We run car body lines with spot-welding and handling stations, and our own fitters keep them going. We need a floor-mounted six-axis robot arm, without its control cabinet, about 600 a year.

1. Carry a 165 kg tool whose centre of gravity lies up to 150 mm ahead of the tool face and 250 mm off its axis.
2. Reach 2,657 mm from the vertical swing axis to the wrist centre.
3. Travel and speed, counted from lower arm upright and forearm level: swing ±180°, 105°/s; shoulder 80° forward and 65° back, 100°/s; elbow 80° down and 190° up, 105°/s; roll ±360°, 150°/s; bend ±128°, 150°/s; twist ±360°, 220°/s.
4. Return to a taught point within ±0.2 mm.
5. Weigh no more than 1,250 kg, for our floors and hoists.
6. Fit our eight M20 floor anchors, at (±590, ±450) and (±450, ±590) mm from the swing axis. The tool face is ISO 9409-1-125-6-M10. Our cabinet supplies 400 V drives and 24 V through three size 24B rectangular connectors.
7. Hold its pose with full load when power fails. With the drives off, one person standing on the floor must be able to free any single joint.
8. Stop mechanically if the control drives swing, shoulder, elbow or bend past its range at full torque.
9. Let us exchange any motor on the line without parting the arm, and find every joint's zero again without measuring instruments.
10. Work indoors among weld spatter and dust, and drip no grease on car bodies.
11. Offer a flat surface above the elbow that we can drill for our own hose holders, up to 10 kg.
12. Mid-priced. Repairs and standstill weigh as much with us as the purchase price.

# The design

**What the tool asks of each joint**

1. **Loads.** I put the tool face 450 mm from the wrist centre, so the tool's centre of gravity is up to √(600² + 250²) = 650 mm from it. That puts 165 × 9.81 × 0.65 = 1,050 N m on roll and bend, and 165 × 9.81 × 0.25 = 405 N m on twist. The elbow gets 165 × 9.81 × 1.79 = 2,900 N m from the tool alone. With the lower arm 80° forward and the forearm level, I estimate 12,300 N m on the shoulder, arm included.

2. **Reach.** The shoulder stands 440 mm out from the swing axis, the lower arm is 1,092 mm long, and the forearm runs 1,140 mm forward and 70 mm up, which is √(1,140² + 70²) = 1,142 mm. In one line a lower arm of 1,075 mm would do. The shoulder's travel ends at 80° forward, though, where that would take the wrist centre only to 440 + 1,075 × sin 80° + 1,142 = 2,641 mm. With 1,092 mm it gets to 2,657 mm.

**Where the motors ride**

3. **Elbow motor on the elbow.** A push rod from the shoulder would keep this motor low, but a parallelogram locks before 180° and the elbow needs 270°. So the motor hangs 366 mm below the joint. Three spur gears lead up to a hollow 50:1 reducer, and the harness passes through the reducer in a sleeve of 80 mm bore.

4. **Wrist motors behind the elbow.** Bend and twist motors out at the wrist would add 20 kg in bare kits, or 20 × 9.81 × 1.14 = 220 N m, which the elbow can't spare. They would also need cables through a roll axis that turns ±360°. Three concentric shafts carry the drive forward instead, and no wire passes roll. A pinion meshing directly with its wheel would put each motor 89 mm from the forearm's line, where motors 250 mm wide collide. An idler for each moves them out to 255 mm.

**Holding up the shoulder**

5. **Gas spring inside the lower arm.** Unaided, the shoulder motor would need 12,300 / (203 × 0.8) = 76 N m continuously; it gives 50. A counterweight 0.6 m behind the axis would weigh 9,700 / (9.81 × 0.6) = 1,650 kg, more than the whole arm may. A nitrogen spring between pins 265 mm below and 620 mm above the axis gives 43 kN × 0.226 m = 9,700 N m at 80°. By my estimate that leaves the drive about 5,400 N m at most.

**A full turn with cables in it**

6. **Swing motor on the axis, cables round it.** A hollow reducer with the cables in the middle would twist them ±180° in about 0.35 m, or 510° a metre. I put the motor in the middle, straight into its reducer. Seven cables lie in a 54 mm conduit that rolls in a loop of 163 mm radius on an acetal plate.

7. **Swing bearings.** The reducer's own bearings carry the arm. They allow 34,300 N m of tilt; I estimate 31,700 at the shoulder's peak torque. Fifteen M16 screws on a 305 mm circle, at about 124 kN each and friction of 0.12, hold 34,000 N m against a 17,500 N m peak.

**Torque and speed, axis by axis**

8. All six reducers are cycloidal and last in their chains, so gear play ahead of them is divided. On bend, two spur meshes and the mitres, 0.12 mm each, give (0.24 / 65 + 0.12 / 54) / 41 = 0.00014 rad, or 0.09 mm at the tool. Motor torque at the joint is rating × ratio × 0.8.

| Axis | Ratio | Motor gives, N m | Joint rated, N m | Holds, N m | Motor speed, rpm |
|---|---|---|---|---|---|
| Swing | 203 | 8,100 | 7,000 | – | 3,550 |
| Shoulder | 203 | 8,100 | 7,000 | 5,400 | 3,380 |
| Elbow | 160 | 6,400 | 5,100 | about 4,900 | 2,800 |
| Roll, bend | 111 | 1,600 | 1,500 | about 1,250 | 2,780 |
| Twist | 88.8 | 1,280 | 780 | 405 | 3,260 |

The motors may run at 3,600 rpm. Two kit sizes, 50 and 18 N m, serve all six axes and keep the spares shelf short.

**Weight on the hoist**

9. **Aluminium castings.** Base, housings and arms are A356-T6. With the same walls in ductile iron they would weigh 7.1 / 2.68 = 2.6 times as much. Under the shoulder's foot and in the lower arm's hub, where the load runs, I close the castings into ribbed boxes.

**When something goes wrong**

10. **Stops.** Swing turns 362° between its stops, so a fixed post can't stop it. The turntable pushes a sliding dog 62 mm either way against a buffer. Shoulder and elbow each have a stop block with polyurethane pads, both of one design, and bend has two pads in the forearm's neck. All act 1° past the range.

11. **Brakes.** Each large motor's brake holds 60 N m: 60 × 203 = 12,200 N m at the shoulder and 60 × 160 = 9,600 at the elbow. The small ones hold 22 N m: 22 × 111 = 2,440 at roll and bend, 22 × 88.8 = 1,950 at twist. Six guarded buttons on the base's rear release one axis each. A battery behind them steps in when the cabinet's 24 V fails.

12. **Motor exchange and zeros.** Each pinion is smaller than its motor's pilot bore, so pinion and motor come out together. The shoulder housing is scalloped to give the swing motor room to lift and tip. An 8 mm gauge pin through two reamed holes sets each joint's zero.

13. **Hose surface.** One bar over both arms, riding on the elbow, would swing down into the lower arm before 190°. I use two brackets side by side, one on each, with their tops 520 mm above the elbow axis.

**Making**

- Housings, arms, brackets and motor shields: sand cast. Patterns suit 600 a year; die-casting tools of this size don't. Most cast walls get 1.5° of draft, and milled faces 3 mm of stock.
- Motor jackets: sawn from two extruded sections.
- Shafts, pins and cartridges: turned from 42CrMo4, with ground seats.
- Fifteen spur gears: 16MnCr5, hobbed and case-hardened.
- Covers and boxes, except the lower arm's cast cover: 5052 sheet, laser cut, and folded or rolled where needed.
- Bought: reducers, mitre gears, motor kits, brakes, encoders, bearings, seals, gas spring, connectors, release battery.

**Assembly**

1. Build six motors on the bench.
2. Fit glide plate, stop dog and the conduit with its cables in the base.
3. Bolt swing reducer, motor and shoulder housing to the turntable; lower it on and bolt it from below, with the base on trestles.
4. Fit shoulder reducer and motor, then the lower arm. Pin the gas spring empty and charge it.
5. Build elbow, forearm and wrist as one unit and hoist it on.
6. Lay the rest of the harness, which has keyed plugs and split grommets; fit boxes and covers; grease; set zeros.

**Check against the brief**

1. Payload: met by calculation on five joints, to be tested on the elbow. That has only about 200 N m left over an estimated own weight, so the arm must be weighed with the thicker cheek on it.
2. Reach: met at 80° forward: 440 + 1,092 × sin 80° + 1,142 = 2,657 mm.
3. Speeds: met by ratio. Travel: met joint by joint, but with the lower arm upright the wrist meets the shoulder below 68° down, and the controller must close that zone. The buyer has yet to say if the stations can spare it.
4. Repeatability: to be tested.
5. Mass: missed. I estimate 1,425 kg, 14% over. At least 175 kg, and whatever a thicker cheek adds, must come out of the castings other than the elbow cheek. Most of their walls are only 8 to 10 mm now, so it has to be worked out whether thinner ones can save that much and still be castable, strong and stiff.
6. Interfaces: met, by eight 22 mm holes at the anchors' places, three size 24B inlets and six M10 on 125 mm. The tool flange is 270 mm across, and with a flat face tools could centre only on the 80 mm bore. So its rim is turned back by 10 mm, which leaves the standard's 160 mm outer centring standing.
7. Holding: met; each brake holds at least 1.9 times its joint's load. Release: met. A dead cabinet gives no 24 V, and someone may be pinned just then, so the release buttons have a 24 V battery of their own. One large brake draws 30 / 24 = 1.25 A, and 3 Ah keep it open for 3 / 1.25 = 2.4 hours. The battery can't be recharged and must be renewed every ten years. A freed shoulder or elbow can fall, so a warning to sling it first must go beside the buttons; the model has none yet.
8. Stops: strength not shown. Peak torque puts 12,800 / 0.24 = 53 kN on an elbow pad and 3,700 / 0.123 = 30 kN on a bend pad; pads, screws and castings must be worked out for that, then tested. They don't survive a crash at full speed unharmed; the pads are then renewed.
9. Zeros: met. Motors: met, with the joint propped while its motor is out, except for the swing and elbow motors, which are to be tested. Neither comes straight out, so both must be tipped: the elbow motor has 80 mm of room behind it for 84 mm of shaft and screw head, and the swing motor meets the shoulder housing before its gear is clear. If the model shows no way out, the scallop must grow and the twist motor come off first.
10. Sealing: gear rooms have O-rings, lip seals, gaskets or sealant, but on the wrist's near side only a ball bearing's own seals hold the grease. A lip seal must be added there, then all tested. Spatter: cables lie bare at shoulder and elbow, so their jackets must be tested or sleeved.
11. Hose surface: met; 10 kg at a corner bends the arm bracket's leg with 98 × 0.25 = 24 N m, or 9 MPa where the casting bears 75.
12. Price: not costed; purchase, repairs and standstill must be before release.

Weak spots: the elbow cheek sees an estimated 70 MPa of reversed stress where the casting bears 75, so it needs a fatigue test. A crack there would drop forearm and tool, so the stress must come down to 75 / 1.5 = 50 MPa, and that is missed. It has to be worked out which of the cheek's walls and ribs to thicken, and by how much, in the room that its gears and screws leave, and whether the elbow can carry the added weight. The swing bearings have only 8% left over an estimated peak tilt, which must be worked out again from weighed parts before release. The swing reducer is bolted from below and the conduit's clamps lie under the turntable, so I count both as workshop jobs. Whether that standstill is bearable must be asked of the buyer.

The model below doesn't have the lighter castings, the thicker cheek, the wrist's lip seal or the warning beside the buttons yet. All four hold up its release.

design.py (build123d, millimetres) builds the pieces and their assembly, and ends with product, the parts list, where each made piece names the folder of its shop programs. Its other words: bodies: what moves as one, the first standing still; joins: how the copies of a body hold; joints: a tree, each at 0 in the pose drawn; stops: copies that meet at the end of a range; loops: pins that close a linkage; couples: gears, screws, belts and cables; followers: pushed along until they touch; cables: drawn only; order: each copy with the way it comes from, and how far; show: about six seconds of the product at work; stands: false if it is held, hung or bolted down; mounted: what a wall, door or bench holds; pushed: stays until it is moved on; yearly: how many are made in a year; spec: the ratings, loads, sizes and flows of such a product; drives: what moves each axis; tools: tool points with their payload. Part 1 of 6:

FILE: design.py
"""Six-axis arm for spot welding and handling, 165 kg payload, 2657 mm reach."""

import math
from collections import defaultdict
from contextlib import contextmanager
from functools import cache
from typing import NamedTuple

from build123d import *


# ---------------------------------------------------------------- axes
SHOULDER_OUT, SHOULDER_UP = 440, 925
LOWER_ARM, ELBOW_OFFSET, FOREARM, HAND = 1092, 70, 1140, 450  # the full reach is made with the lower arm 80 degrees forward
MOTOR_FACE = 195  # from axis 3 forward to the wrist motors' flanges
SWING_RANGE, SHOULDER_RANGE, ELBOW_RANGE = (-180, 180), (-65, 80), (-80, 190)
ROLL_RANGE, BEND_RANGE, TWIST_RANGE = (-360, 360), (-128, 128), (-360, 360)
PAYLOAD_KG, MASS_KG = 165, 1250

# ---------------------------------------------------------------- shop standards
WALL, THIN_WALL, DRAFT, STOCK = 10, 8, 1.5, 3  # cast wall, one that only covers, their draft in degrees, machining stock
LEAD_IN, SPOT = 0.8, 3  # chamfer on seats; depth of a spot face
SLIP, CLOSE, EASY, SNUG = 0.05, 0.02, 0.2, 0.01  # on the diameter: play of a pilot, of one that centres a gear (h6 in H7: each is gauged, and the cutter's offset corrected), and of a cover's; a journal, over (k5) or under (g6)
TIGHT, SMALL_TIGHT, THIN_TIGHT = 0.06, 0.04, 0.08  # press fits, twice IT7 or more: from 30 to 60; under 20; thin-walled or large
SHEET, PLATE, BEND_R = 2.28, 4.76, 2.28
PITCH = {3: 0.5, 4: 0.7, 5: 0.8, 6: 1, 8: 1.25, 10: 1.5, 12: 1.75, 16: 2}
CLEARANCE = {3: 3.4, 4: 4.5, 5: 5.5, 6: 6.6, 8: 9, 10: 11, 12: 13.5, 16: 17.5, 20: 22}
COUNTERBORE = {5: 10, 6: 11, 8: 15, 10: 18, 12: 20, 16: 31, 20: 40}
CAP_HEAD = {3: (5.5, 2.5), 4: (7, 3), 5: (8.5, 4), 6: (10, 5), 8: (13, 6), 10: (16, 8), 12: (18, 10), 16: (24, 14)}  # ISO 4762: head, key
BUTTON_HEAD = {6: (10.5, 3.3, 4), 8: (14, 4.4, 5)}  # ISO 7380: head, its height, key
WASHER = {12: (13, 24, 2.5), 16: (17, 30, 3)}  # ISO 7089, 300 HV: under the heads that carry a joint's load into aluminium
END_WASHER = {6: (22, 2), 8: (28, 3), 12: (44, 4)}  # ISO 7094
KEY = {20: (6, 6, 3.5), 35: (10, 8, 5), 45: (10, 8, 5)}  # DIN 6885 by shaft: width, height, depth in the shaft
FINE = 1.5  # pitch of sockets, glands and the lock nut
GREASE_D, GREASE_PITCH, GREASE_PLUG = 9.728, 0.907, 8  # R 1/8 and the length of its DIN 906 plug
BACKLASH = 0.06  # off each tooth; the flanks run as hobbed and hardened, not ground, in grade 00 grease and at 9 m/s at most
SHIM = 2  # DIN 988, picked at assembly to set each mitre's mesh
WAVE_GAP, WAVE_THICK, WAVE_PRESS = 2, 0.5, 0.2  # the wave spring behind each floating bearing
DIAMOND_LAND, DIAMOND_PLAY, DIAMOND_TIGHT = 0.2, 0.08, 0.02  # a diamond pin's two lands, as a share of its diameter, its head's play, and its shank's grip (p6 in H7)
ZERO_HOLE = 8  # a gauge pin passes one reamed hole on each side of a joint when the axis is at zero


class Bearing(NamedTuple):
    code: str
    bore: float
    od: float
    width: float
    grams: int

    @property
    def seat(self):
        """The housing's bore, N7."""
        return self.od - 2 * SNUG

    @property
    def sliding(self):
        """The bore in which it floats, G7."""
        return self.od + 2 * SNUG


class Seal(NamedTuple):
    bore: float
    od: float
    width: float


B6004, B6009, B6016 = Bearing("6004", 20, 42, 12, 70), Bearing("6009", 45, 75, 16, 240), Bearing("6016", 80, 125, 22, 850)
B6206, B6208 = Bearing("6206", 30, 62, 16, 200), Bearing("6208", 40, 80, 18, 370)
B3206, B61914 = Bearing("3206", 30, 62, 24, 290), Bearing("61914", 70, 100, 16, 340)
C3_BEARINGS = (B6004, B6208, B3206)  # bought with the larger internal clearance, which their tight seats take up
MOTOR_SEAL, INPUT_SEAL, SLEEVE_SEAL, HUB_SEAL = Seal(40, 62, 8), Seal(55, 80, 10), Seal(90, 110, 12), Seal(50, 62, 7)


# ---------------------------------------------------------------- servo motors: z = 0 is the flange, the shaft points to -z
class Motor(NamedTuple):
    name: str
    half: float  # half the width over the flats
    flat: float  # half a flat
    length: float
    pilot: float
    stator: float
    rotor: float
    rotor_bore: float
    stack: float
    brake: float
    socket_z: float
    cap: tuple  # foot ring and its height, crown and its height
    bolt: int
    bolt_circle: float
    bolt_start: float
    torque: float


MAIN = Motor("Main", 218, 121, 262, 140, 190, 119, 60, 100, 150, 186, (228, 35, 190, 100), 12, 476, 15, 50)
WRIST = Motor("Wrist", 125, 90, 322, 150, 130, 79, 50, 110, 106, 240, (216, 12, 180, 80), 8, 322, 45, 18)
SHORT = WRIST._replace(length=278, socket_z=196)  # motor 6
MAIN_FLANGE = 500
FRONT_SHIELD, REAR_SHIELD, PILOT_HIGH, SHIELD_SPIGOT, SHIELD_HUB = 12, 10, 14, 6, 24
BODY_WALL, BARREL_WALL, BARREL_STOCK, SOCKET_LAND, STATOR_COLLAR = 4, 7, 2, 10, 4
STACK_Z, END_TURNS, BRAKE_LONG, CAP_WALL, CAP_SPIGOT = 42, 16, 30, 5, 3
DRIVE_D, DRIVE_SHOULDER, DRIVE_END, BRAKE_SEAT, ENCODER_STUB = 35, 18, 67, 35, 15
FRONT_BEARING_Z, ENCODER_D, ENCODER_HIGH, ENCODER_CIRCLE, ENCODER_HUB = 2, 62, 34, 78, 27
SOCKET_THREAD, SOCKET_NOSE = 25, 14
SIGNAL_OFFSET, CAP_SOCKET_Z, CAP_SOCKET_Y = (60, -66), 46, 94
LEAD_HOLE, PORT_INSET, BRAKE_KEY, DRIVE_KEY = 21, 13, 22, 40


class Connector(NamedTuple):
    socket: str
    plug: str
    size: tuple  # the socket's body
    axis: float  # the plug's height above the motor
    thread: tuple
    plug_size: tuple
    rating: str
    grams: tuple


# Three sizes, so that no plug fits a socket of another kind
MAIN_POWER = Connector("Main socket", "Main plug", (70, 62, 54), 28, (40, 1.5), (50, 95), "630 V 75 A", (380, 330))
WRIST_POWER = Connector("Socket", "Plug", (62, 56, 42), 22, (23, 1), (30, 60), "630 V 30 A", (190, 110))
SIGNAL = Connector("Signal socket", "Signal plug", (62, 56, 42), 22, (17, 1), (23, 50), "60 V 3 A", (170, 60))


# ---------------------------------------------------------------- reducers: z = 0 is the case's flange, the output looks to +z
class Reducer(NamedTuple):
    name: str
    od: float
    flange: float
    spigot: float
    spigot_long: float
    carrier: float
    face: float  # from the case's flange to the output face
    case_bolts: tuple  # thread, circle, count
    out_bolts: tuple
    ratio: float
    kg: tuple  # case, carrier, input shaft
    shaft: tuple = ()  # an input shaft on bearings of its own: diameter, bore, its face's z, bolt circle, bolts
    spurs: tuple = ()  # or three spur gears round a loose input gear: circle, diameter, from z, to z


# Axis 1's bearings may carry a tilting moment of 34,300 N m: the arm puts 17,000 on them at rest, and 31,700 at axis 2's peak.
RV900 = Reducer("Swing reducer", 500, 50, 415, 30, 370, 105, (16, 460, 24), (16, 305, 15), 203, (48, 98), spurs=(200, 168, -60, -42))
RV700 = Reducer("Main reducer", 395, 45, 325, 30, 290, 100, (16, 362, 18), (16, 245, 15), 203, (32, 70), spurs=(170, 138, -60, -42))
C65 = Reducer("Elbow reducer", 350, 40, 290, 25, 255, 92, (12, 322, 18), (16, 205, 15), 50, (25, 29, 6), shaft=(135, 99, -41, 117, 8))
C45 = Reducer("Roll reducer", 250, 28, 205, 18, 180, 70, (10, 228, 12), (12, 152, 12), 41, (9.5, 8, 4.5), shaft=(120, 79, -28, 104, 6))
D45 = Reducer("Bend reducer", 238, 28, 195, 20, 170, 84, (10, 218, 12), (12, 135, 12), 41, (9, 12, 1.6), shaft=(45, 0, -40, 0, 0))
RV80 = Reducer("Twist reducer", 189, 20, 150, 14, 130, 48, (8, 172, 12), (8, 102, 12), 41, (3.4, 6), spurs=(78, 58, -30, -20))
CARRIER_SEAT, CLUSTER_PITCH, GEAR_EFFICIENCY = 8, 18, 0.8
INPUT_SCREW, INPUT_SOCKET, TWIST_INPUT_LONG = {"Swing": 90, "Shoulder": 220}, DRIVE_END - DRIVE_SHOULDER, 47  # the loose input gears
CASE_PORT_Z, CASE_PORT_ANGLES, PORT_ACCESS = 20, {C45: (0, 270), D45: (90, 180)}, 20  # grease inlet and outlet in the rim of the closed reducers

# ---------------------------------------------------------------- base
BASE_HALF, BASE_CORNER, BASE_THICK, FOOT_PAD = 670, 160, 85, 4
DRUM_R, DRUM_TOP, DRUM_NOTCH, DUCT_HALF, DUCT_X = 646, 410, -267, 322, -430
BOX_BACK, BOX_HALF, BOX_TOP = -850, 512, 350
STOP_HALF, STOP_FRONT, STOP_TOP = 57, -720, 405
DRAIN = [(-364, -556), (-292, -592), (-362, -470)]
TROUGH_FLOOR, PEDESTAL_D, PEDESTAL_TOP_D, CARRIER_PLATE, CENTRE_FOOT, CENTRE_SOLE = 170, 480, 430, 25, 344, 460
SWING_TURN, SWING_DRAIN_Z, GLIDE_BOLTS = 30, 146, (380, (135, 180, 225))  # the reducer's grease leaves between two clusters of screws
# Axis 1's stop: the turntable pushes a dog along a rod against a buffer, one degree past either end of the range
DOG_X, DOG_Z, DOG_TRAVEL, DOG, DOG_TOP, DOG_LONG = -684, 382, 62, (50, 36), 447, 50.8
STOP_ROD_D, DOG_BORE, BUFFER_D, BUFFER_LONG, SADDLE_LONG, DOG_TROUGH, STRIKER = 31.75, 32, 56, 40, 50, (-727, -604), (640, 25)
SWING_ZERO = (-655, 160)
FLOOR_BOLT, FLOOR_BOSS, FLOOR_SINK = (590, 450), 60, 35
PANEL, PANEL_X, PANEL_Y, PANEL_Z, PANEL_RIM = (400, 280), -852, 215, 180, 24  # the two rear panels
GASKET, GASKET_GAP = 1.5, 1.24
EARTH_AT, EARTH_BOSS, BOX_EARTH_AT = (436, 60), (24, 20), (60, -165)  # the base's earth screw, its boss, and the elbow box's
INLET, INLET_CUT, INLET_BOLTS, INLET_Z = (142, 45), (114, 35), (130, 32), {"power": 265, "wrist": 205, "signal": 145}  # size 24B bulkhead housing
BUTTON_D, BUTTON_LONG, BUTTONS = 19, 30, [(x, -85) for x in range(-125, 126, 50)]  # brake release, one for each axis, on the service cover

# ---------------------------------------------------------------- turntable and its cover
RIM_R, RIM_BOTTOM, RIM_TOP, STEP_R, DECK, PAD_HIGH = 727, 420, 465, 645, 590, 3
WELL_R, WELL_FLOOR, SWING_FACE, HUB_D = 330, 522, 345, 504
HUB_RING, HUB_WALL, BELLY, BELLY_WALL = 45, 14, (378, 500), 12  # the hub's bolt ring and tube; the belly's height at the hub, and where it levels out
BOX_RIBS, OPEN_RIBS = (-22.5, 0, 22.5, 45, 67.5), (112.5, 157.5, 202.5, 247.5, 292.5)  # the first close a box under the shoulder's foot
CABLE_DRUM, CABLE_DRUM_GAP, CABLE_DRUM_SCREWS = (180, 372), (140, 146), (358, (120, 60, 0, 300, 240, 195))  # from z, to z; its open seam
LUG = [(-748, -400), (-748, -281), (-600, -218), (-580, -415)]
FAIRING_ANGLE, FAIRING_OFFSET, FAIRING_R = 25, 170, (552, 525)
SCOOP, SCOOP_DEEP = (540, 720, -200, -55), 22  # the deck's edge steps down before the shoulder and ramps up to it: x and y, from and to
RIB_BOTTOM, RIB_WINDOW = 450, (365, 520, 476, 548)
COVER = [(78, -326), (78, -572), (-286, -572), (-474, -392), (-474, 396), (-188, 396), (-152, 298)]
COVER_GAP, COVER_ARC, COVER_WINDOW = 1, (119, 282), (132, 675, 120, 130)  # the inner wall's ends; its window: angle, height and size
COVER_PILLARS, COVER_PILLAR = [(10, -500), (-300, -450), (-420, -200), (-400, 330)], 210
DECK_WINDOW = (-320, 280, 110, 110)  # x, y and size
GREASE_DUCT, SWING_PORT_R, SWING_PORT_ANGLE = 22, 288, 270  # cored from the reducer's cup to the well

# ---------------------------------------------------------------- shoulder housing, about axis 2
BARREL_R, BARREL_END, RING_R, RING_END = 295, 435, 327, 474
RECESS_D, SHOULDER_MOTOR_Y = 514, 80
MOTOR_BARS, MOTOR_BAR_HIGH = (MAIN.bolt_start + 135, MAIN.bolt_start + 315), 27  # behind the motor's wall
SCALLOP_R, SCALLOP_TOP, SCALLOP_SLOPE, SHOULDER_PORT_Y = 262, 816, 30, 338  # room to lift motor 1 and tip it out; the grease outlet
FOOT = [(345, 14), (660, 14), (656, 195), (598, 336), (530, 428), (165, 428), (150, 312), (290, 190)]  # on the deck
FOOT_THICK, FOOT_DRAFT, TOES, TOE_WIDE, TOE_END, TOE_HIGH = 16, 3, (354, 485), 25.4, -204, 58
TOE_BOLTS = (-110, -30)  # the ribs under motor 2 are bolted on, not cast on
FOOT_BOLTS = [(385, 52), (490, 52), (594, 52), (570, 185), (520, 292), (300, 262), (190, 336), (190, 388), (270, 388), (350, 388), (352, 190), (500, 335)]
FOOT_DOWELS, FOOT_WINDOW, FOOT_WINDOW_D, CUP_FLOOR = [(437, 52), (245, 335)], (455, 205), 150, 314
BLOCK_ANGLE, BLOCK, EYE_ANGLE, EYE = 48, (362, 64, 350), 139, (356, 42, 36, 266, 356)  # reach, width, from y; reach, radius, hole, from y, to y
SHOULDER_ZERO = (312, 170)  # radius and angle

# ---------------------------------------------------------------- stops of axes 2, 3 and 5, each one degree past the range
# They hold the drive's peak, or an arm whose brake is released; the pads are renewed after a crash.
STOP_MARGIN, STOP_PAD, STOP_WEDGE, STOP_DEEP, STOP_HIGH, STOP_BOLT, STOP_BOSS = 1, (48, 20), 16, 52, 50.8, 26, 40
SHOULDER_STOP_R, ELBOW_STOP_R, ELBOW_POST, STOP_FROM = 356, 240, 10, 428  # the blocks on the lower arm; the angle that each post of the cheek takes up

# ---------------------------------------------------------------- lower arm, about axis 2
ARM_NEAR, ARM_FAR, ARM_HALF, HUB_R, HUB_FAR = 480, 776, 280, 362, 622
SLOPE_FROM, COVER_FROM, ARM_COVER_FAR, ARM_COVER_WALL = 39, 225, 850, 7
NEAR_WALL, FAR_WALL, BOSS_HALF, BOSS_DROP, WINDOW_HALF, SPRING_WINDOW = 14, 12, 190, 160, 145, 80
ARM_WINDOWS, ARM_WEB, ARM_SCREW_HALF, LOWER_SCREW_HALF = ((-BOSS_DROP, 290), (900, LOWER_ARM)), 705, 254, 164
HUB_DECK, HUB_DECK_THICK, HUB_DECK_TOP, BOLT_RING, HUB_SINK = 548, 16, 235, (190, 320), 20  # the hub is a ribbed box under the spring
HUB_DECK_SWEEP = 180  # the radius in which the deck's edge runs out up the side walls, clear of the spring
HUB_RIBS = {420: (187, 205, 228, 312, 335, 353), 250: (250, 290)}  # reach and angles: into the side walls, and to the deck's edge
HUB_CORE_HOLES, ELBOW_HOOP = (300, 44, (16, 36, 144, 164)), (250, 552)  # radius, diameter and angles; bore and y
BALANCER_Y, BALANCER_LOW, BALANCER_HIGH = 577, 265, 620
PIN_D, PIN_JOURNAL, EYE_WIDE, PIN_FLANGE, PIN_CIRCLE, PIN_FOOT = 70, 40, 30, (114, 18), 94, {"Lower": 448, "Upper": 531}
SPRING_D, SPRING_ROD, SPRING_BORE, SPRING_BODY, SPRING_STROKE, SPRING_KN = 95, 50, 80, (75, 375), 185, (31, 43)
POST_RIB, POST_RIB_X, POST_BOSS, SLOT_MARGIN = 16, 40, 43, 5  # the ribs that brace the upper pin's post; the slot is longer than the stops allow
POST_RIB_FOOT, POST_RIB_STEP = 24, 440  # they are thicker where they leave the deck, up to this height

# ---------------------------------------------------------------- top brackets, about axis 3
BRACKET_LOW, BRACKET_HIGH, BRACKET_FRONT, BRACKET_WALL = 438, 520, 288, 8
ELBOW_BRACKET = [(-63, 142), (BRACKET_FRONT - 45, 142), (BRACKET_FRONT, 187), (BRACKET_FRONT, 474), (172, 474), (172, 348), (-63, 348)]
ARM_BRACKET = [(BRACKET_FRONT, 482), (BRACKET_FRONT, 803), (141, 803), (141, 542), (172, 542), (172, 482)]
ARM_PAD, ARM_PAD_X, ARM_PAD_Y, BRACKET_FOOT = 286, (-55, 75), (690, 768), 16
ARM_BRACKET_BOLTS = [(x, y) for x in (-35, 5) for y in (704, 754)]
ELBOW_BRACKET_BOLTS = [(x, y) for x in (243, 270) for y in (215, 258)]

# ---------------------------------------------------------------- elbow cheek, about axis 3; a piece of its own
CHEEK_NEAR, CHEEK_R, CHEEK_FRONT, CHEEK_Z, CHEEK_WALL, CHEEK_FLOOR = 290, 190, 560, (-140, 110), 12, 22
CHEEK_EDGE_RIB, CHEEK_RIB, CHEEK_RIB_GAP = 16, 28, 32  # a rib on each edge of the plate, and a pair between its rows of screws
CHEEK_FILLET = 8  # where the plate's lower edge meets the motor's disc
ELBOW_MODULE, ELBOW_TEETH, ELBOW_MOTOR_ANGLE = 2, (96, 120, 30), -84  # wheel, idler, pinion
ELBOW_GEAR_Y, ELBOW_GEAR_WIDE, ELBOW_PINION_HUB, IDLER_PIN_D, IDLER_WINDOWS = 334, 24, 52, 40, (152, 6, 58)
IDLER_ABUTMENT = 36  # the nose in the cheek that backs the idler's inner ring
CHEEK_BOLTS = [(x, z) for x in range(282, 531, 62) for z in (-106, 76)]
CHEEK_DOWELS = [(313, -70), (499, 40)]
CHEEK_PORT, TROUGH_PORT_DROP = (-100, 100), 70  # grease outlet and inlet
SLEEVE_D, SLEEVE_BORE, SLEEVE_FLANGE, SLEEVE_CIRCLE = 90, 80, 130, 112

# ---------------------------------------------------------------- elbow housing, on axis 4 from the motors' flanges
MOTOR_PLATE, HOUSING_FLANGE, HOUSING_R, HOUSING_END, NOSE_R, NOSE_END = 15.88, 32, 233, 427, 204, 500
BOSS_R, BOSS_END, NIPPLE_R, NIPPLE_END = 102, 225, 57, 270
WRIST_MODULE, WHEEL_TEETH, IDLER_TEETH, PINION_TEETH = 2, 65, 83, 24  # each motor has an idler of its own, so it comes straight out
MOTOR_ANGLES = {"roll": 68, "bend": 134, "twist": 226}
BOX, BOX_CENTRE, BOX_Y, BOX_PILLARS, BOX_PILLAR, LID_LIP = (262, 380), (90, -117), -310, 130, 195, 18
BOX_POST_D = 22  # the two posts that carry the box
PLATE_OUTLINE = [(BOX_Y, -311), (-49, -311), (-25, -240), (150, -240), (270, -110), (278, 60), (278, 368), (-33, 368), (-33, 311), (BOX_Y, 311)]
PLATE_BOLTS = [(-262, -40), (-262, 40), (-262, 262), (-130, 292), (-10, 305), (105, 354), (255, 310), (245, 130), (256, -40), (185, -170), (-66, -250), (-130, -292), (-262, -262)]
PLATE_DOWELS, PLATE_PORTS = [(-282, 0), (245, 240)], [(150, -130), (190, 60)]
WHEEL_X, WHEEL_WIDE, WHEEL_BOSS = {"twist": 49, "bend": 129, "roll": 157}, 16, 8
PINION_WIDE, KEYED_HUB, PINION_SHANK, OUTER_BEARING_X = 22, 36, 30, 230  # every hub on a 20 shaft is 36
BRIDGE_X, BRIDGE_THICK, BRIDGE_HALF, BRIDGE_BOLT, CAP_CIRCLE, CAP_PILOT = 99, 25.4, 218, (206, 22), 94, (110, 3)
ROLL_BEARING_X, ROLL_FACE = 203, 441
ROLL_SLEEVE_D, ROLL_SLEEVE_BORE, ROLL_WHEEL_CIRCLE, HUB_SEAL_X = 86, 56, 68, 262
TUBE_D, TUBE_BORE, TUBE_FROM, HUB_BORE, SHAFT_D, SHAFT_FROM, SOCKET_DEEP = 47.625, 35, 265, 28, 31.75, 315, 40
SHAFT_ABUTMENT = (24, 2)  # the step on the inner shaft that meets its front bearing's inner ring: diameter and length
GUSSET, GUSSET_Y = [(HOUSING_FLANGE - 1, 120), (270, 120), (88, 352), (HOUSING_FLANGE - 1, 352)], (177, 193)
ENTRY, ENTRY_AT = (96, 110), (-405, -2)  # cable entry frame: its size and place along y and z
LID_GASKET, LID_GAP, LID_GASKET_WIDE = 3, 2, 12

# ---------------------------------------------------------------- forearm and wrist, about the wrist centre
ADAPTER_D, ADAPTER_THICK, ADAPTER_SPIGOT, FOREARM_CIRCLE, FOREARM_FLANGE = 340, 20, 200, 300, 20
FLARE_D, NECK_D, BULB_D, BULB_NEAR, BULB_FAR, BULB_RING = 250, 166, 240, -85, 118, 300
PLUG_D, PLUG_X, PLUG_THICK = 124, 102, 10
SIDE_R, SIDE_HALF, SIDE_LONG, SIDE_INNER, SIDE_OUTER, SIDE_COVER, CROSSPIECE_D = 143, 100, 195, -88, -197, 6.35, 128
RING_D, RING_NEAR, RING_FAR, DISC_FAR, DISC_SPIGOT, DISC_CIRCLE = 386, 122, 233, 253, 312, 338
HEAD_D, HEAD_FROM, HEAD_END, COLLAR_D, TWIST_FACE = 352, 275, 347, 304, 386
CORE_HOLES = (236, 26)  # circle and diameter, under the tool flange's skirt
ROLL_ZERO_R, BEND_ZERO_R, TWIST_ZERO_R = 155, 138, 120  # each below its axis
MITRE_PORT_Y, SIDE_PORT_Y, TWIST_PORT_X = -35, -135, 326  # grease inlets and outlets of the head's three rooms
MARK_ANGLE, MARK = 58, (212, 70, 280)  # zero mark's block: reach, width, from x
FLANGE_D, FLANGE_LONG, FLANGE_SKIRT = 270, 60, 6
TOOL_CIRCLE, TOOL_BORE, TOOL_BORE_DEEP = 125, 80, 8  # ISO 9409-1-125-6-M10
TOOL_RIM, TOOL_RIM_HIGH = 160, 10  # its outer centring, which stands out from the flange's rim
SIDE_MODULE, SIDE_TEETH = 2.5, (40, 42, 32)  # cross gear, idler, drive gear
CARTRIDGE_D, CARTRIDGE_FROM, CARTRIDGE_SEAT, CARTRIDGE_TO, CARTRIDGE_FLANGE, CARTRIDGE_CIRCLE = 70, 62, 110, 124, 112, 92  # from the mitres' apex
SIDE_GEAR_FROM, SIDE_GEAR_TO = 136, 156


class Mitre(NamedTuple):
    module: float
    teeth: int
    face: float
    front: float  # from the apex
    back: float
    hub: float
    hub_end: float  # with its shim


BEND_MITRE, TWIST_MITRE = Mitre(3, 36, 18, 43, 62, 62, 108), Mitre(2.5, 24, 11, 22, 36, KEYED_HUB, CARTRIDGE_FROM)

# ---------------------------------------------------------------- boards and harness
BOARD, BOARD_THICK, BOARD_HOLES, STANDOFF = (160, 100), 2, (148, 88), 12
JUNCTION_AT, TERMINAL_AT, TERMINALS = (0, 50), (0, -66), (150, 50, 46)  # in the elbow box
JUNCTION_TERMINALS = {"signal trunk": (-56, -22), "bend signal": (-52, 22), "roll signal": (-22, 22), "twist signal": (22, 0), "elbow signal": (52, 27)}  # on the board
POWER_TERMINALS = {"bend power": -62, "power trunk": -30, "roll power": 30, "twist power": 60}  # along the block
BATTERY_TERMINALS, CELL_AT, CELL_HOLES = {"signal": (-50, -36), "brakes": (30, -36), "buttons": (32.54, 36), "release": (56, 0)}, (-44, 8), (46.5, -12)  # Keystone 2460 holder
PACK, PACK_AT = (126, 56, 34), (0, -83)  # the release battery, on the service cover below the board
PACK_HOLES = [(PACK_AT[0] + side * (PACK[0] / 2 + 8), PACK_AT[1]) for side in (-1, 1)]
HARNESS = {"signal trunk": (12, 0, 0), "power trunk": (18, 16, 0), "elbow power": (16, 15, 270), "swing power": (16, 15, 180), "shoulder power": (16, 15, 90),
           "swing signal": (8, 20, 225), "shoulder signal": (8, 20, 135)}  # diameter, and radius and angle in the conduit
CONDUIT_D, CONDUIT_R, LOOP_ANGLE, RAMP = 54, (282, 608), 355, 74  # it lies between the cable drum and the base's wall, and rises to the upper clamp
STAR_D, STAR_LONG, STAR_LIP, STAR_SQUEEZE, GRIP = 58, 40, 7, 1.5, 0.4  # a rubber star ends the conduit; its holes are under the cables' size
CLAMP_HALF, CLAMP_BOLT, CLAMP_HIGH, CLAMP_THICK, CLAMP_PAD = 62, 50, 34, 19.05, 4
LOWER_CLAMP_AT, UPPER_CLAMP_AT, UPPER_CLAMP_Z = (565, 255), (330, 157.5), 380  # radius and angle
TRUNKS = {"elbow power": -34, "power trunk": 0, "signal trunk": 34}  # their places in the grommets of the turntable and the arm cover
GROMMET, GROMMET_LIP, TRUNK_X, TRUNK_OUT, TRUNK_Z, TRUNK_Y = (110, 56, 16), 3, -15, 650, 515, 804

# ---------------------------------------------------------------- worked out from the above
ELBOW_UP = SHOULDER_UP + LOWER_ARM
FOREARM_UP = ELBOW_UP + ELBOW_OFFSET
WRIST_X = FOREARM - MOTOR_FACE  # from the motors' flanges to the wrist centre
PAD = DECK + PAD_HIGH
COVER_TOP = PAD + COVER_PILLAR + SHEET
CARRIER_Y = ARM_NEAR + CARRIER_SEAT
SHOULDER_FACE, ELBOW_FACE = CARRIER_Y - RV700.face, CARRIER_Y - C65.face
SWING_CARRIER = SWING_FACE - RV900.face
ADAPTER_X = ROLL_FACE + C45.face - CARRIER_SEAT
FOREARM_X = ADAPTER_X + ADAPTER_THICK - WRIST_X
IDLER_RADIUS = WRIST_MODULE * (WHEEL_TEETH + IDLER_TEETH) / 2
MOTOR_RADIUS = IDLER_RADIUS + WRIST_MODULE * (IDLER_TEETH + PINION_TEETH) / 2
PINION_HUB = WHEEL_X["roll"] - WHEEL_X["bend"]  # turned round, the same pinion meets the other idler
PINION_LONG = PINION_HUB + PINION_WIDE
PINION_X = {WRIST: WHEEL_X["bend"] - (PINION_WIDE - WHEEL_WIDE) / 2, SHORT: DRIVE_SHOULDER}  # the shaft's shoulder
SHOULDER_STOP_ANGLE = BLOCK_ANGLE + STOP_WEDGE + STOP_MARGIN + SHOULDER_RANGE[1]
REAR_BLOCK_ANGLE = SHOULDER_STOP_ANGLE + STOP_WEDGE + STOP_MARGIN - SHOULDER_RANGE[0]
ELBOW_STOP_ANGLE = ELBOW_MOTOR_ANGLE + sum(ELBOW_RANGE) / 2 + 180
ELBOW_POST_HALF = 180 - STOP_WEDGE - STOP_MARGIN - (ELBOW_RANGE[1] - ELBOW_RANGE[0]) / 2
ELBOW_ZERO_ANGLE = ELBOW_MOTOR_ANGLE - ELBOW_POST_HALF + ELBOW_POST / 2
ELBOW_IDLER_R = ELBOW_MODULE * sum(ELBOW_TEETH[:2]) / 2
ELBOW_MOTOR_R = ELBOW_IDLER_R + ELBOW_MODULE * sum(ELBOW_TEETH[1:]) / 2
SIDE_IDLER_X = SIDE_MODULE * sum(SIDE_TEETH[:2]) / 2
LEAN = math.tan(math.radians(DRAFT))
ADD, CUT, KEEP = Mode.ADD, Mode.SUBTRACT, Mode.INTERSECT


# ================================================================ planes, outlines and features
def up(z, x=0, y=0):
    return Plane((x, y, z), (1, 0, 0), (0, 0, 1))


def down(z, x=0, y=0):
    return Plane((x, y, z), (1, 0, 0), (0, 0, -1))


def near(y, x=0, z=0):
    return Plane((x, y, z), (1, 0, 0), (0, -1, 0))


def far(y, x=0, z=0):
    return Plane((x, y, z), (1, 0, 0), (0, 1, 0))


def front(x, y=0, z=0):
    return Plane((x, y, z), (0, 1, 0), (1, 0, 0))


def rear(x, y=0, z=0):
    return Plane((x, y, z), (0, 1, 0), (-1, 0, 0))


def radial(at, radius, angle, z=0):
    """A plane that looks away from the given one's normal."""
    return Plane(at.location * Rot(0, 0, angle) * front(radius, 0, z).location)


def spun(at, angle):
    """The plane, turned about its own normal."""
    return Plane(at.location * Rot(0, 0, angle))


def polar(radius, angle):
    return radius * math.cos(math.radians(angle)), radius * math.sin(math.radians(angle))


def circle_of(at, diameter, count, start=0):
    return [Plane(at.location * Pos(*polar(diameter / 2, start + 360 * k / count))) for k in range(count)]


def spots(at, points):
    return [Plane(at.location * Pos(*point)) for point in points]


def lifted(places, by):
    return [at.offset(by) for at in places]


def flipped(places):
    return [Plane(at.origin, at.x_dir, -at.z_dir) for at in places]


def corners_of(width, height):
    return [(sx * width / 2, sy * height / 2) for sx, sy in ((1, -1), (1, 1), (-1, 1), (-1, -1))]


def octagon(half, flat):
    return [(half, -flat), (half, flat), (flat, half), (-flat, half), (-half, flat), (-half, -flat), (-flat, -half), (flat, -half)]


def area_of(points):
    """Positive if the corners run counter-clockwise."""
    return sum(a[0] * b[1] - a[1] * b[0] for a, b in zip(points, points[1:] + points[:1])) / 2


def inset(points, by):
    """A polygon with its sides moved inward: all by one distance, or each by its own."""
    sides = [(Vector(*a), (Vector(*b) - Vector(*a)).normalized()) for a, b in zip(points, points[1:] + points[:1])]
    inward = math.copysign(1, area_of(points))
    lines = [(a + Vector(-u.Y, u.X) * (inward * d), u) for (a, u), d in zip(sides, by if isinstance(by, list) else [by] * len(points))]
    return [tuple(p + u * ((q - p).cross(v).Z / u.cross(v).Z))[:2] for (p, u), (q, v) in zip(lines[-1:] + lines[:-1], lines)]


def broken(points):
    """Each corner of a polygon as the points that stand for it: one; two for a chamfer, "C1"; three for a radius, "R8"."""
    out = []
    for before, here, after in zip(points[-1:] + points[:-1], points, points[1:] + points[:1]):
        corner = Vector(*here[:2])
        if len(here) == 2:
            out.append([corner])
            continue
        a, b, size = (Vector(*before[:2]) - corner).normalized(), (Vector(*after[:2]) - corner).normalized(), float(here[2][1:])
        half = math.radians(a.get_angle(b)) / 2
        if here[2][0] == "C":
            out.append([corner + a * size, corner + b * size])
        else:
            out.append([corner + a * (size / math.tan(half)), corner + (a + b).normalized() * (size / math.sin(half) - size), corner + b * (size / math.tan(half))])
    return out


def outline(points, radius=0):
    """A face from its corners; with a radius, all of them are rounded."""
    points = points if area_of(points) > 0 else points[::-1]
    corners, edges = broken([(*p[:2], f"R{radius}") if radius and len(p) == 2 else p for p in points]), []
    for here, after in zip(corners, corners[1:] + corners[:1]):
        if len(here) > 1:
            edges.append(Edge.make_line(*here) if len(here) == 2 else Edge.make_three_point_arc(*here))
        if (after[0] - here[-1]).length > 1e-6:
            edges.append(Edge.make_line(here[-1], after[0]))
    return Face(Wire(edges))


def disc(diameter, x=0, y=0):
    return Face(Wire.make_circle(diameter / 2, Plane((x, y, 0))))


def rectangle(x0, x1, y0, y1, radius=0):
    return outline([(x0, y0), (x1, y0), (x1, y1), (x0, y1)], radius)


def belt(a, a_radius, b, b_radius):
    """Two circles and their outer tangents: a slot or a pear."""
    a, b = Vector(*a), Vector(*b)
    along, sine = (b - a).normalized(), (a_radius - b_radius) / (b - a).length
    left, right = (along * sine + Vector(-along.Y, along.X) * side * math.sqrt(1 - sine**2) for side in (1, -1))
    return Face(Wire([Edge.make_line(a + right * a_radius, b + right * b_radius), Edge.make_three_point_arc(b + right * b_radius, b + along * b_radius, b + left * b_radius),
                      Edge.make_line(b + left * b_radius, a + left * a_radius), Edge.make_three_point_arc(a + left * a_radius, a - along * a_radius, a + right * a_radius)]))


def arc_slot(radius, half, start, end):
    """A slot with round ends, bent about the origin."""
    tip = lambda angle, way: Vector(*polar(radius, angle)) + Vector(*polar(half, angle + 90 * way))
    outer, inner = ([polar(r, angle) for angle in (start, (start + end) / 2, end)] for r in (radius + half, radius - half))
    return Face(Wire([Edge.make_three_point_arc(*points) for points in (outer, (outer[2], tip(end, 1), inner[2]), inner[::-1], (inner[0], tip(start, -1), outer[0]))]))


def sector(inner, outer, start, end):
    """A part of a ring, with radial ends."""
    arcs = [[polar(r, angle) for angle in (start, (start + end) / 2, end)] for r in (inner, outer)]
    return Face(Wire([Edge.make_three_point_arc(*arcs[1]), Edge.make_line(arcs[1][2], arcs[0][2]), Edge.make_three_point_arc(*arcs[0][::-1]), Edge.make_line(arcs[0][0], arcs[1][0])]))


def prism(face, start, end, at=Plane.XY, mode=ADD, draft=0):
    """Extrudes an outline along the plane's normal; with draft it narrows toward the end."""
    solid = extrude(face, abs(end - start), dir=(0, 0, 1), taper=draft, mode=Mode.PRIVATE).solid()
    add((solid if end > start else solid.mirror(Plane.XY)).moved(at.offset(start).location), mode=mode)


def across(face, y0, y1, mode=ADD, draft=0):
    """Extrudes an outline of (x, z) along y."""
    prism(face, -y0, -y1, near(0), mode, draft)


def section_of(profile):
    """A profile of (diameter, z) as corners of (radius, z)."""
    return [(p[0] / 2, *p[1:]) for p in profile]


def turn(profile, at=Plane.XY, mode=ADD):
    """Revolves a profile of (diameter, z) about the plane's normal."""
    revolve(Plane(at.origin, at.x_dir, -at.y_dir) * outline(section_of(profile)), Axis(at.origin, at.z_dir), mode=mode)


def rod(diameter, start, end, at=Plane.XY, mode=ADD, draft=0):
    turn([(0, start), (diameter, start), (diameter - 2 * abs(end - start) * math.tan(math.radians(draft)), end), (0, end)], at, mode)


def ring_profile(bore, od, start, end, edge="C0.5"):
    return [(bore, start, edge), (od, start, edge), (od, end, edge), (bore, end, edge)]


def ribs(face, angles, at=Plane.XY, thick=WALL, mode=CUT):
    """Plates that radiate from the plane's normal, from an outline of (radius, z). Cut from a core, they stand in the casting."""
    planes = [spun(at, angle) for angle in angles]
    add([Solid.extrude(Plane(p.origin + p.y_dir * (thick / 2), p.x_dir, -p.y_dir) * face, -p.y_dir * thick) for p in planes], mode=mode)


def studs(places, diameter, start, end, mode=CUT):
    """Round bosses at the places."""
    add([Solid.make_cylinder(diameter / 2, abs(end - start), at.offset(min(start, end))) for at in places], mode=mode)


class Holes(NamedTuple):
    """Drilled from the planes' side, with a thread of that pitch, reamed, or under a counterbore (diameter, depth)."""
    places: list
    d: float
    depth: float
    pitch: float = 0
    head: tuple = (0, 0)
    reamed: bool = False

    @property
    def drill(self):
        return math.floor((self.d - self.pitch) * 10 + 0.51) / 10 if self.pitch else self.d - (0.3 if self.d < 13 else 0.5) * self.reamed

    @property
    def drill_depth(self):
        return self.depth + (2.5 * self.pitch if self.pitch else 1.5)

    @property
    def point(self):
        return self.drill / 2 * math.tan(math.radians(20)) if self.drill <= 25 else 0


class Seat(NamedTuple):
    """A stepped bore of (diameter, depth), with a lead-in at the step that fits."""
    at: Plane
    steps: list


class DeepSeat(NamedTuple):
    """A bore too deep for an end mill, swept out with a disc cutter."""
    at: Plane
    d: float
    depth: float


class Spigot(NamedTuple):
    """A machined pilot that stands on a land."""
    at: Plane
    d: float
    height: float


class Land(NamedTuple):
    """The faces that lie in this plane are machined."""
    at: Plane


def clear(places, thread, depth, sink=0):
    return Holes(places, CLEARANCE[thread], depth, head=(COUNTERBORE[thread], sink) if sink else (0, 0))


def tapped(places, thread, depth):
    return Holes(places, thread, depth, PITCH.get(thread, FINE))


def reamed(places, diameter, depth):
    return Holes(places, diameter, depth, reamed=True)


def grease_ports(places, wall):
    return Holes(places, GREASE_D, wall + 2, GREASE_PITCH)


def zero_hole(at, depth):
    return reamed([at], ZERO_HOLE, depth)


def pilot_ring_of(pilot):
    """Bore and cord of the O-ring that lies round a pilot."""
    return pilot + 2, 3 if pilot > 100 else 2


def sealed(pilot, depth, start=0):
    """A seat's steps for a pilot and for its O-ring, which the flange squeezes by a fifth."""
    bore, cord = pilot_ring_of(pilot)
    return [(bore + 2 * cord + 1, start + 0.8 * cord), (pilot, depth)]


def hole_profile(hole):
    (head, sink), above = hole.head, 4
    top = [(head, above), (head, -sink), (hole.d, -sink)] if sink else [(hole.d, above)]
    step = [(hole.d, -hole.depth), (hole.drill, -hole.depth)] if hole.drill < hole.d else []
    return [(0, above), *top, *step, (hole.drill, -hole.drill_depth), (0, -hole.drill_depth - hole.point)]


def fit_of(seat):
    """The step of a seat that takes a part, below any spot face: its diameter, and the depths at which it starts and ends."""
    starts = [0] + [depth for _, depth in seat.steps]
    return next((diameter, start, end) for (diameter, end), start in zip(seat.steps, starts) if end - start > 4)


def seat_profile(seat):
    points, level = [], 0
    for diameter, depth in seat.steps:
        lead_in = LEAD_IN * (diameter == fit_of(seat)[0])
        points += [(diameter + 2 * lead_in, -level)] + [(diameter, -level - lead_in)] * (lead_in > 0) + [(diameter, -depth)]
        level = depth
    return [(0, 0.5), (points[0][0], 0.5), *points[fit_of(seat)[1] > 0:], (0, -level)]


def machine(cuts):
    """Gives the part its spigots, seats and holes."""
    for cut in cuts:
        if isinstance(cut, Spigot):
            turn([(0, 0), (cut.d, 0), (cut.d, cut.height, f"C{LEAD_IN}"), (0, cut.height)], cut.at)
    for cut in cuts:
        if isinstance(cut, Seat):
            turn(seat_profile(cut), cut.at, CUT)
        if isinstance(cut, DeepSeat):
            rod(cut.d, 0, -cut.depth, cut.at, CUT)
    drills = [(Solid.revolve(Plane.XZ * outline(section_of(hole_profile(cut))), 360, Axis.Z), cut.places) for cut in cuts if isinstance(cut, Holes)]
    if drills:
        add([drill.moved(at.location) for drill, places in drills for at in places], mode=CUT)


def casting(skin, core, cuts):
    """A casting is its skin less its core, machined."""
    with BuildPart() as part:
        add(skin)
        if core is not None:
            add(core, mode=CUT)
        machine(cuts)
    return part.part


def turned(profile, cuts=()):
    with BuildPart() as part:
        turn(profile)
        machine(cuts)
    return part.part


def key_seat(shaft, start, end):
    """A keyseat on the +x side of a shaft along z."""
    width, _, depth = KEY[shaft]
    prism(belt((0, start + width / 2), width / 2, (0, end - width / 2), width / 2), shaft / 2 - depth, shaft, front(0), CUT)


def shaft_of(profile, keys, cuts=()):
    """A turned shaft with keyseats, each given as the shaft's diameter, its start and its length."""
    with BuildPart() as shaft:
        turn(profile)
        for diameter, start, length in keys:
            key_seat(diameter, start, start + length)
        machine(cuts)
    return shaft.part


def keyway_top(shaft):
    return shaft / 2 + KEY[shaft][1] - KEY[shaft][2] + 0.3


def keyway(shaft, start, end):
    """A keyway on the +x side of a bore along z."""
    prism(rectangle(0, keyway_top(shaft), -KEY[shaft][0] / 2, KEY[shaft][0] / 2), start, end, mode=CUT)


def tooth_form(module, teeth):
    """Radius and half angle of an involute tooth at its root, its base circle, half way up and its tip."""
    pitch, pressure = module * teeth / 2, math.radians(20)
    base, root, tip = pitch * math.cos(pressure), pitch - 1.25 * module, pitch + module
    involute = lambda angle: math.tan(angle) - angle
    half = lambda r: (math.pi * module / 2 - BACKLASH) / (2 * pitch) + involute(pressure) - involute(math.acos(min(1, base / r)))
    foot = max(base, root)
    return [(r, half(r)) for r in (root, foot, (foot + tip) / 2, tip)]


def toothed(form, teeth):
    """The outline of a gear, with a tooth on +x."""
    point, edges = lambda r, angle: (r * math.cos(angle), r * math.sin(angle), 0), []
    for k in range(teeth):
        middle = 2 * math.pi * k / teeth
        rise, fall = [point(r, middle - half) for r, half in form], [point(r, middle + half) for r, half in form[::-1]]
        edges += [Edge.make_three_point_arc(*rise[1:]), Edge.make_line(rise[3], fall[0]), Edge.make_three_point_arc(*fall[:3]),
                  Edge.make_line(fall[3], point(form[0][0], middle + 2 * math.pi / teeth - form[0][1]))]
        if form[1][0] > form[0][0]:
            edges += [Edge.make_line(*rise[:2]), Edge.make_line(*fall[2:])]
    return Face(Wire(edges))


class Gear(NamedTuple):
    """A spur gear: its turned blank, where its teeth lie along z, and the shaft that it is keyed to."""
    module: float
    teeth: int
    start: float
    end: float
    profile: list
    keyed: int = 0
    cuts: tuple = ()
    windows: tuple = ()


def tip_diameter(module, teeth):
    return module * (teeth + 2)


def spur_gear(gear):
    low, high = min(p[1] for p in gear.profile), max(p[1] for p in gear.profile)
    with BuildPart() as part:
        turn(gear.profile)
        prism(disc(tip_diameter(gear.module, gear.teeth) + 10) - toothed(tooth_form(gear.module, gear.teeth), gear.teeth), gear.start - 1, gear.end + 1, mode=CUT)
        if gear.keyed:
            keyway(gear.keyed, low, high)
        for window in gear.windows:
            prism(window, low, high, mode=CUT)
        machine(gear.cuts)
    return part.part


class Tray(NamedTuple):
    """Sheet with its edges folded to +z: outer corners counter-clockwise, and the height of the wall after each (0 for none)."""
    corners: list
    walls: list


def tray_floor(tray):
    """The corners of the part of a tray that stays flat."""
    return inset(tray.corners, [BEND_R + SHEET if wall else 0 for wall in tray.walls])


def tray_edges(tray):
    """For each wall: where its bend starts and ends, 0.5 short of a neighbour's corner, the way outward, and its height."""
    floor, relief = [Vector(*p) for p in tray_floor(tray)], 0.5 * any(a and b for a, b in zip(tray.walls, tray.walls[1:]))
    for a, b, wall in zip(floor, floor[1:] + floor[:1], tray.walls):
        if wall:
            along = (b - a).normalized()
            yield a + along * relief, b - along * relief, Vector(along.Y, -along.X), wall


def fold(tray, holes):
    prism((outline(tray_floor(tray)) - holes).face(), 0, SHEET)
    for a, b, outward, wall in tray_edges(tray):
        outer = BEND_R + SHEET
        section = outline([(0, 0), (outer, 0, f"R{outer}"), (outer, wall), (BEND_R, wall), (BEND_R, SHEET, f"R{BEND_R}"), (0, SHEET)])
        prism(section, 0, (b - a).length, Plane(b, outward, (a - b).normalized()))


# ================================================================ bought parts
@cache
def make_screw(thread, length):
    head, key = CAP_HEAD[thread]
    with BuildPart() as screw:
        turn([(0, -length), (thread, -length, "C0.6"), (thread, 0), (head, 0), (head, thread, f"C{thread / 10}"), (0, thread)])
        prism(outline([polar(key / math.sqrt(3), 60 * k) for k in range(6)]), 0.45 * thread, thread, mode=CUT)
    return screw.part


@cache
def make_button_screw(thread, length):
    head, high, key = BUTTON_HEAD[thread]
    with BuildPart() as screw:
        turn([(0, -length), (thread, -length, "C0.6"), (thread, 0), (head, 0), (head, 0.15 * high), (0.9 * head, 0.4 * high), (0.45 * head, high), (0, high)])
        prism(outline([polar(key / math.sqrt(3), 60 * k) for k in range(6)]), 0.4 * high, high, mode=CUT)
    return screw.part


@cache
def make_dowel(diameter, length):
    return turned([(0, 0), (diameter, 0, f"C{diameter / 10}"), (diameter, length, f"C{diameter / 10}"), (0, length)])


@cache
def make_diamond_pin(diameter, length):
    """The lower half is pressed in. The head bears on two lands, along y, and is relieved along x."""
    shank, head, land, lead_in = diameter + DIAMOND_TIGHT, diameter - DIAMOND_PLAY, DIAMOND_LAND * diameter, f"C{diameter / 10}"
    edge = math.sqrt(head**2 - land**2) / 2
    rhombus = [(side * x, side * y) for side in (1, -1) for x, y in ((land / 2, -edge), (0.4 * diameter, 0), (land / 2, edge), (0, diameter))]
    with BuildPart() as pin:
        turn([(0, 0), (shank, 0, lead_in), (shank, length / 2), (head, length / 2), (head, length, lead_in), (0, length)])
        prism(disc(3 * diameter) - outline(rhombus), length / 2, length, mode=CUT)
    return pin.part


@cache
def make_washer(thread):
    bore, od, thick = WASHER[thread]
    with BuildPart() as washer:
        prism(disc(od) - disc(bore), 0, thick)
    return washer.part


SHIM_OD = {20: 28, 35: 45, 45: 55}

@cache
def make_shim(bore):
    with BuildPart() as shim:
        prism(disc(SHIM_OD[bore]) - disc(bore + 0.1), 0, SHIM)
    return shim.part


@cache
def make_wave_spring(bearing):
    """Three waves; it presses on the outer ring, whose face is z = 0."""
    bore, od = bearing.od - 0.3 * (bearing.od - bearing.bore), bearing.od - 0.6
    heights = [-WAVE_PRESS, -WAVE_PRESS, WAVE_GAP - WAVE_THICK, WAVE_GAP - WAVE_THICK] * 3
    sections = [Rot(0, 0, 30 * k) * (Plane.XZ * rectangle(bore / 2 - 1, od / 2 + 3, z, z + WAVE_THICK)) for k, z in enumerate(heights)]
    with BuildPart() as spring:
        for pair in zip(sections, sections[1:] + sections[:1]):
            loft(pair, ruled=True)
        prism(disc(od) - disc(bore), -1, WAVE_GAP + 1, mode=KEEP)
    return spring.part


@cache
def make_earth_nut():
    with BuildPart() as nut:
        prism(outline([polar(10 / math.sqrt(3), 60 * k) for k in range(6)]) - disc(6), 0, 5.2)
    return nut.part


LUG_THICK, LUG_BARREL, LUG_LONG, TOOTHED_WASHER = 1, 5.5, 19, (6.4, 11, 0.7)


@cache
def make_toothed_washer():
    """Its teeth are pressed flat"""
    bore, od, thick = TOOTHED_WASHER
    with BuildPart() as washer:
        prism(disc(od) - disc(bore), 0, thick)
    return washer.part


@cache
def make_earth_lug():
    """The lead comes from +x."""
    with BuildPart() as lug:
        prism(belt((0, 0), 6, (12, 0), 3) - disc(6.4), 0, LUG_THICK)
        rod(LUG_BARREL, 11, LUG_LONG, front(0, 0, LUG_BARREL / 2 + 0.2))
    return lug.part


@cache
def make_grease_plug():
    with BuildPart() as plug:
        turn([(0, -GREASE_PLUG), (GREASE_D, -GREASE_PLUG, "C0.6"), (GREASE_D, 0), (0, 0)])
        prism(outline([polar(5 / math.sqrt(3), 60 * k) for k in range(6)]), -4, 0, mode=CUT)
    return plug.part


@cache
def make_end_washer(thread):
    return turned(ring_profile(CLEARANCE[thread], END_WASHER[thread][0], 0, END_WASHER[thread][1], "C0.2"))


@cache
def make_key(shaft, length):
    """It lies in its keyseat, from z = 0 on."""
    width, high, depth = KEY[shaft]
    with BuildPart() as key:
        prism(belt((0, width / 2), width / 2, (0, length - width / 2), width / 2), shaft / 2 - depth, shaft / 2 - depth + high, front(0))
    return key.part


@cache
def make_o_ring(bore, cord):
    with BuildPart() as ring:
        Torus((bore + cord) / 2, cord / 2)
    return ring.part


@cache
def make_seal(seal):
    """A lip seal; its open side looks to +z."""
    bore, od, width = seal
    return turned([(bore + 2, 0), (od, 0, "C0.8"), (od, width), (od - 4, width), (od - 4, 2), (bore + 6, 2), (bore + 6, width - 1), (bore + 2, width - 1), (bore - 0.6, width - 3), (bore + 2, width - 5)])


def race(bearing, play):
    """The track of the balls."""
    with Locations((0, 0, bearing.width / 2)):
        Torus((bearing.bore + bearing.od) / 4, 0.15 * (bearing.od - bearing.bore) + play, mode=CUT if play else ADD)


@cache
def make_inner_ring(bearing):
    with BuildPart() as ring:
        turn(ring_profile(bearing.bore, bearing.bore + 0.3 * (bearing.od - bearing.bore), 0, bearing.width, "C0.6"))
        race(bearing, 0.04)
    return ring.part


@cache
def make_outer_ring(bearing):
    """With its balls and both seals."""
    land = 0.3 * (bearing.od - bearing.bore)
    with BuildPart() as ring:
        turn(ring_profile(bearing.od - land, bearing.od, 0, bearing.width, "C0.6"))
        race(bearing, 0)
        for z in (0.8, bearing.width - 1.6):
            prism(disc(bearing.od - 2) - disc(bearing.bore + land + 0.6), z, z + 0.8)
    return ring.part


LOCK_NUT = 13


def lock_nut_threads():
    return [thread_of(B6009.bore, FINE, up(LOCK_NUT), LOCK_NUT)]


@cache
def make_lock_nut():
    with BuildPart() as nut:
        turn([(B6009.bore, 0), (54, 0), (65, 3), (65, LOCK_NUT, "C2"), (B6009.bore, LOCK_NUT)])
        ribs(rectangle(30, 34, 0, LOCK_NUT), range(0, 360, 90), thick=6)
    return nut.part


def thread_of(diameter, pitch, at, length, male=False):
    """A thread that runs from the plane's origin against its normal."""
    return {"male": male, "d": diameter, "pitch": pitch, "from": list(at.origin), "to": list(at.origin - at.z_dir * length)}


def threads_of(cuts):
    return [thread_of(cut.d, cut.pitch, at, cut.depth) for cut in cuts if cut.pitch for at in cut.places]


def pillar_threads(length):
    return [thread_of(8, PITCH[8], up(0), 12, male=True), thread_of(8, PITCH[8], up(length), 18)]


@cache
def make_pillar(length):
    with BuildPart() as pillar:
        prism(outline([polar(13 / math.sqrt(3), 60 * k) for k in range(6)]), 0, length)
        rod(8, -12, 0)
        machine([tapped([up(length)], 8, 18)])
    return pillar.part


@cache
def make_standoff():
    with BuildPart() as standoff:
        prism(disc(4.2) - disc(3), 0, STANDOFF)
    return standoff.part


# ---------------------------------------------------------------- reducers
def case_bolts(reducer, at):
    return circle_of(at, *reducer.case_bolts[1:], 180 / reducer.case_bolts[2])


def carrier_bolts(reducer, at):
    """Three clusters between the crankshafts on the large reducers, evenly spaced on the small ones."""
    _, circle, count = reducer.out_bolts
    if count == 15:
        return [place for step in range(-2, 3) for place in circle_of(at, circle, 3, 60 + CLUSTER_PITCH * step)]
    return circle_of(at, circle, count, 180 / count)


def case_screw(reducer):
    return 5 * round((reducer.flange + 1.6 * reducer.case_bolts[0]) / 5)


def case_holes(reducer, at):
    """The tapped holes that the case is bolted to."""
    thread = reducer.case_bolts[0]
    return tapped(case_bolts(reducer, at), thread, case_screw(reducer) - reducer.flange + 2 * PITCH[thread])


def case_ports(reducer):
    return grease_ports([radial(up(0), reducer.od / 2, angle, CASE_PORT_Z) for angle in CASE_PORT_ANGLES[reducer]], GREASE_PLUG)


def swing_dowel(at):
    return circle_of(at, RV900.out_bolts[1], 1)


def carrier_holes(reducer):
    return tapped(carrier_bolts(reducer, up(reducer.face)), reducer.out_bolts[0], 2.25 * reducer.out_bolts[0])


def input_holes(reducer):
    _, _, face, circle, count = reducer.shaft
    return tapped(circle_of(down(face), circle, count, 180 / count), 8, 16) if count else tapped([down(-D45_REACH)], 12, 26)


D45_REACH = BULB_FAR - BEND_MITRE.front - 8  # the input shaft reaches into the mitre gear


def o_ring_of(reducer):
    """Bore and cord of the ring under the case's flange."""
    return (reducer.spigot + 5, 3) if reducer.od > 300 else (reducer.spigot + 4, 2)


WET_FACED = (RV900, RV700, C65, RV80)  # grease reaches their output faces


def carrier_ring_of(reducer):
    return (reducer.out_bolts[1] - 2 * reducer.out_bolts[0] - 7, o_ring_of(reducer)[1])


def o_ring_groove(bore, cord, at):
    prism(disc(bore + 2.7 * cord) - disc(bore), 0, -0.8 * cord, at, CUT)


def waist_of(reducer):
    """Where the pin ring stands between the two main bearings: diameter, from z, to z."""
    return reducer.carrier - 12, 0.1 * reducer.face, 0.45 * reducer.face


@cache
def make_reducer_case(reducer):
    (waist, low, high), bore, end = waist_of(reducer), reducer.carrier + 0.1, reducer.face - CARRIER_SEAT - 5
    with BuildPart() as case:
        turn([(bore, -reducer.spigot_long), (reducer.spigot - CLOSE, -reducer.spigot_long, "C1"), (reducer.spigot - CLOSE, 0), (reducer.od, 0, "C1"), (reducer.od, reducer.flange, "C1"),
              (reducer.spigot, reducer.flange), (reducer.spigot, end, "C1"), (bore, end), (bore, high), (waist + 0.1, high), (waist + 0.1, low), (bore, low)])
        if reducer.shaft:  # the wall that carries the input shaft
            prism(disc(bore + 2) - disc(reducer.shaft[0] + 0.1), -reducer.spigot_long, 8 - reducer.spigot_long)
        o_ring_groove(*o_ring_of(reducer), down(0))
        studs(case_bolts(reducer, up(0)), CLEARANCE[reducer.case_bolts[0]], 0, reducer.flange)
        if reducer in CASE_PORT_ANGLES:
            machine([case_ports(reducer)])
    return case.part


@cache
def make_reducer_carrier(reducer):
    (waist, low, high), d = waist_of(reducer), reducer.carrier - SLIP
    start = 14 - reducer.spigot_long if reducer.shaft else -reducer.spigot_long - 2
    with BuildPart() as carrier:
        turn([(0, start), (d, start, "C1"), (d, low - 0.05), (waist, low - 0.05), (waist, high + 0.05), (d, high + 0.05), (d, reducer.face, "C1"), (0, reducer.face)])
        if reducer.shaft:
            rod(reducer.shaft[0] + 0.1, start, reducer.face - 12, mode=CUT)
            if reducer.shaft[1]:
                rod(reducer.shaft[1], start, reducer.face, mode=CUT)
        else:
            circle, gear, gear_from, gear_to = reducer.spurs
            cranks = circle_of(up(0), circle, 3)
            studs(cranks, gear, gear_from, gear_to, ADD)
            studs(cranks, 0.7 * gear, gear_from, gear_from + 2)
            studs(cranks, 0.25 * gear, gear_from - 1, start, ADD)
            studs(circle_of(up(0), 0.75 * circle, 3), 0.3 * gear, reducer.face - 0.2 * gear, reducer.face)
            rod(circle - gear + 8, start, reducer.face, mode=CUT)
        if reducer in WET_FACED:
            o_ring_groove(*carrier_ring_of(reducer), up(reducer.face))
        machine([carrier_holes(reducer), *([reamed(swing_dowel(up(reducer.face)), 16, 20)] if reducer is RV900 else [])])
    return carrier.part


@cache
def make_reducer_shaft(reducer):
    d, bore, face, _, count = reducer.shaft
    collar = 8.05 - reducer.spigot_long
    with BuildPart() as shaft:
        turn([(bore, face), (d, face, "C1"), (d, collar), (d + 16, collar), (d + 16, collar + 5.9), (d, collar + 5.9), (d, reducer.face - 13), (bore, reducer.face - 13)])
        if not count:
            turn([(0, -D45_REACH), (DRIVE_D, -D45_REACH, "C1"), (DRIVE_D, face), (0, face)])
            key_seat(DRIVE_D, 2 - D45_REACH, 24 - D45_REACH)
        machine([input_holes(reducer)])
    return shaft.part


def input_gear_of(reducer, shaft, shank, socket, length, thread):
    """Keyed over a shaft's end and drawn on by a screw through it."""
    # Its teeth, like those of the reducer's three spur gears, are plain at the pitch circle
    pinion = reducer.spurs[0] - reducer.spurs[1] - 1
    with BuildPart() as gear:
        turn([(shaft, 0, "C1"), (shank, 0, "C1"), (shank, max(socket + 3, length - 28), "C2"), (pinion, max(socket + 3, length - 28)), (pinion, length, "C0.5"),
              (CLEARANCE[thread], length), (CLEARANCE[thread], socket), (shaft, socket)])
        keyway(shaft, 0, socket)
    return gear.part


def input_length(axis):
    return INPUT_SOCKET + INPUT_SCREW[axis] - 18


@cache
def make_main_input_gear(axis):
    return input_gear_of(RV900 if axis == "Swing" else RV700, DRIVE_D, INPUT_SEAL.bore, INPUT_SOCKET, input_length(axis), 12)


@cache
def make_twist_input_gear():
    return input_gear_of(RV80, B6004.bore, KEYED_HUB, SIDE_GEAR_TO - CARTRIDGE_TO - SHIM, TWIST_INPUT_LONG, 8)
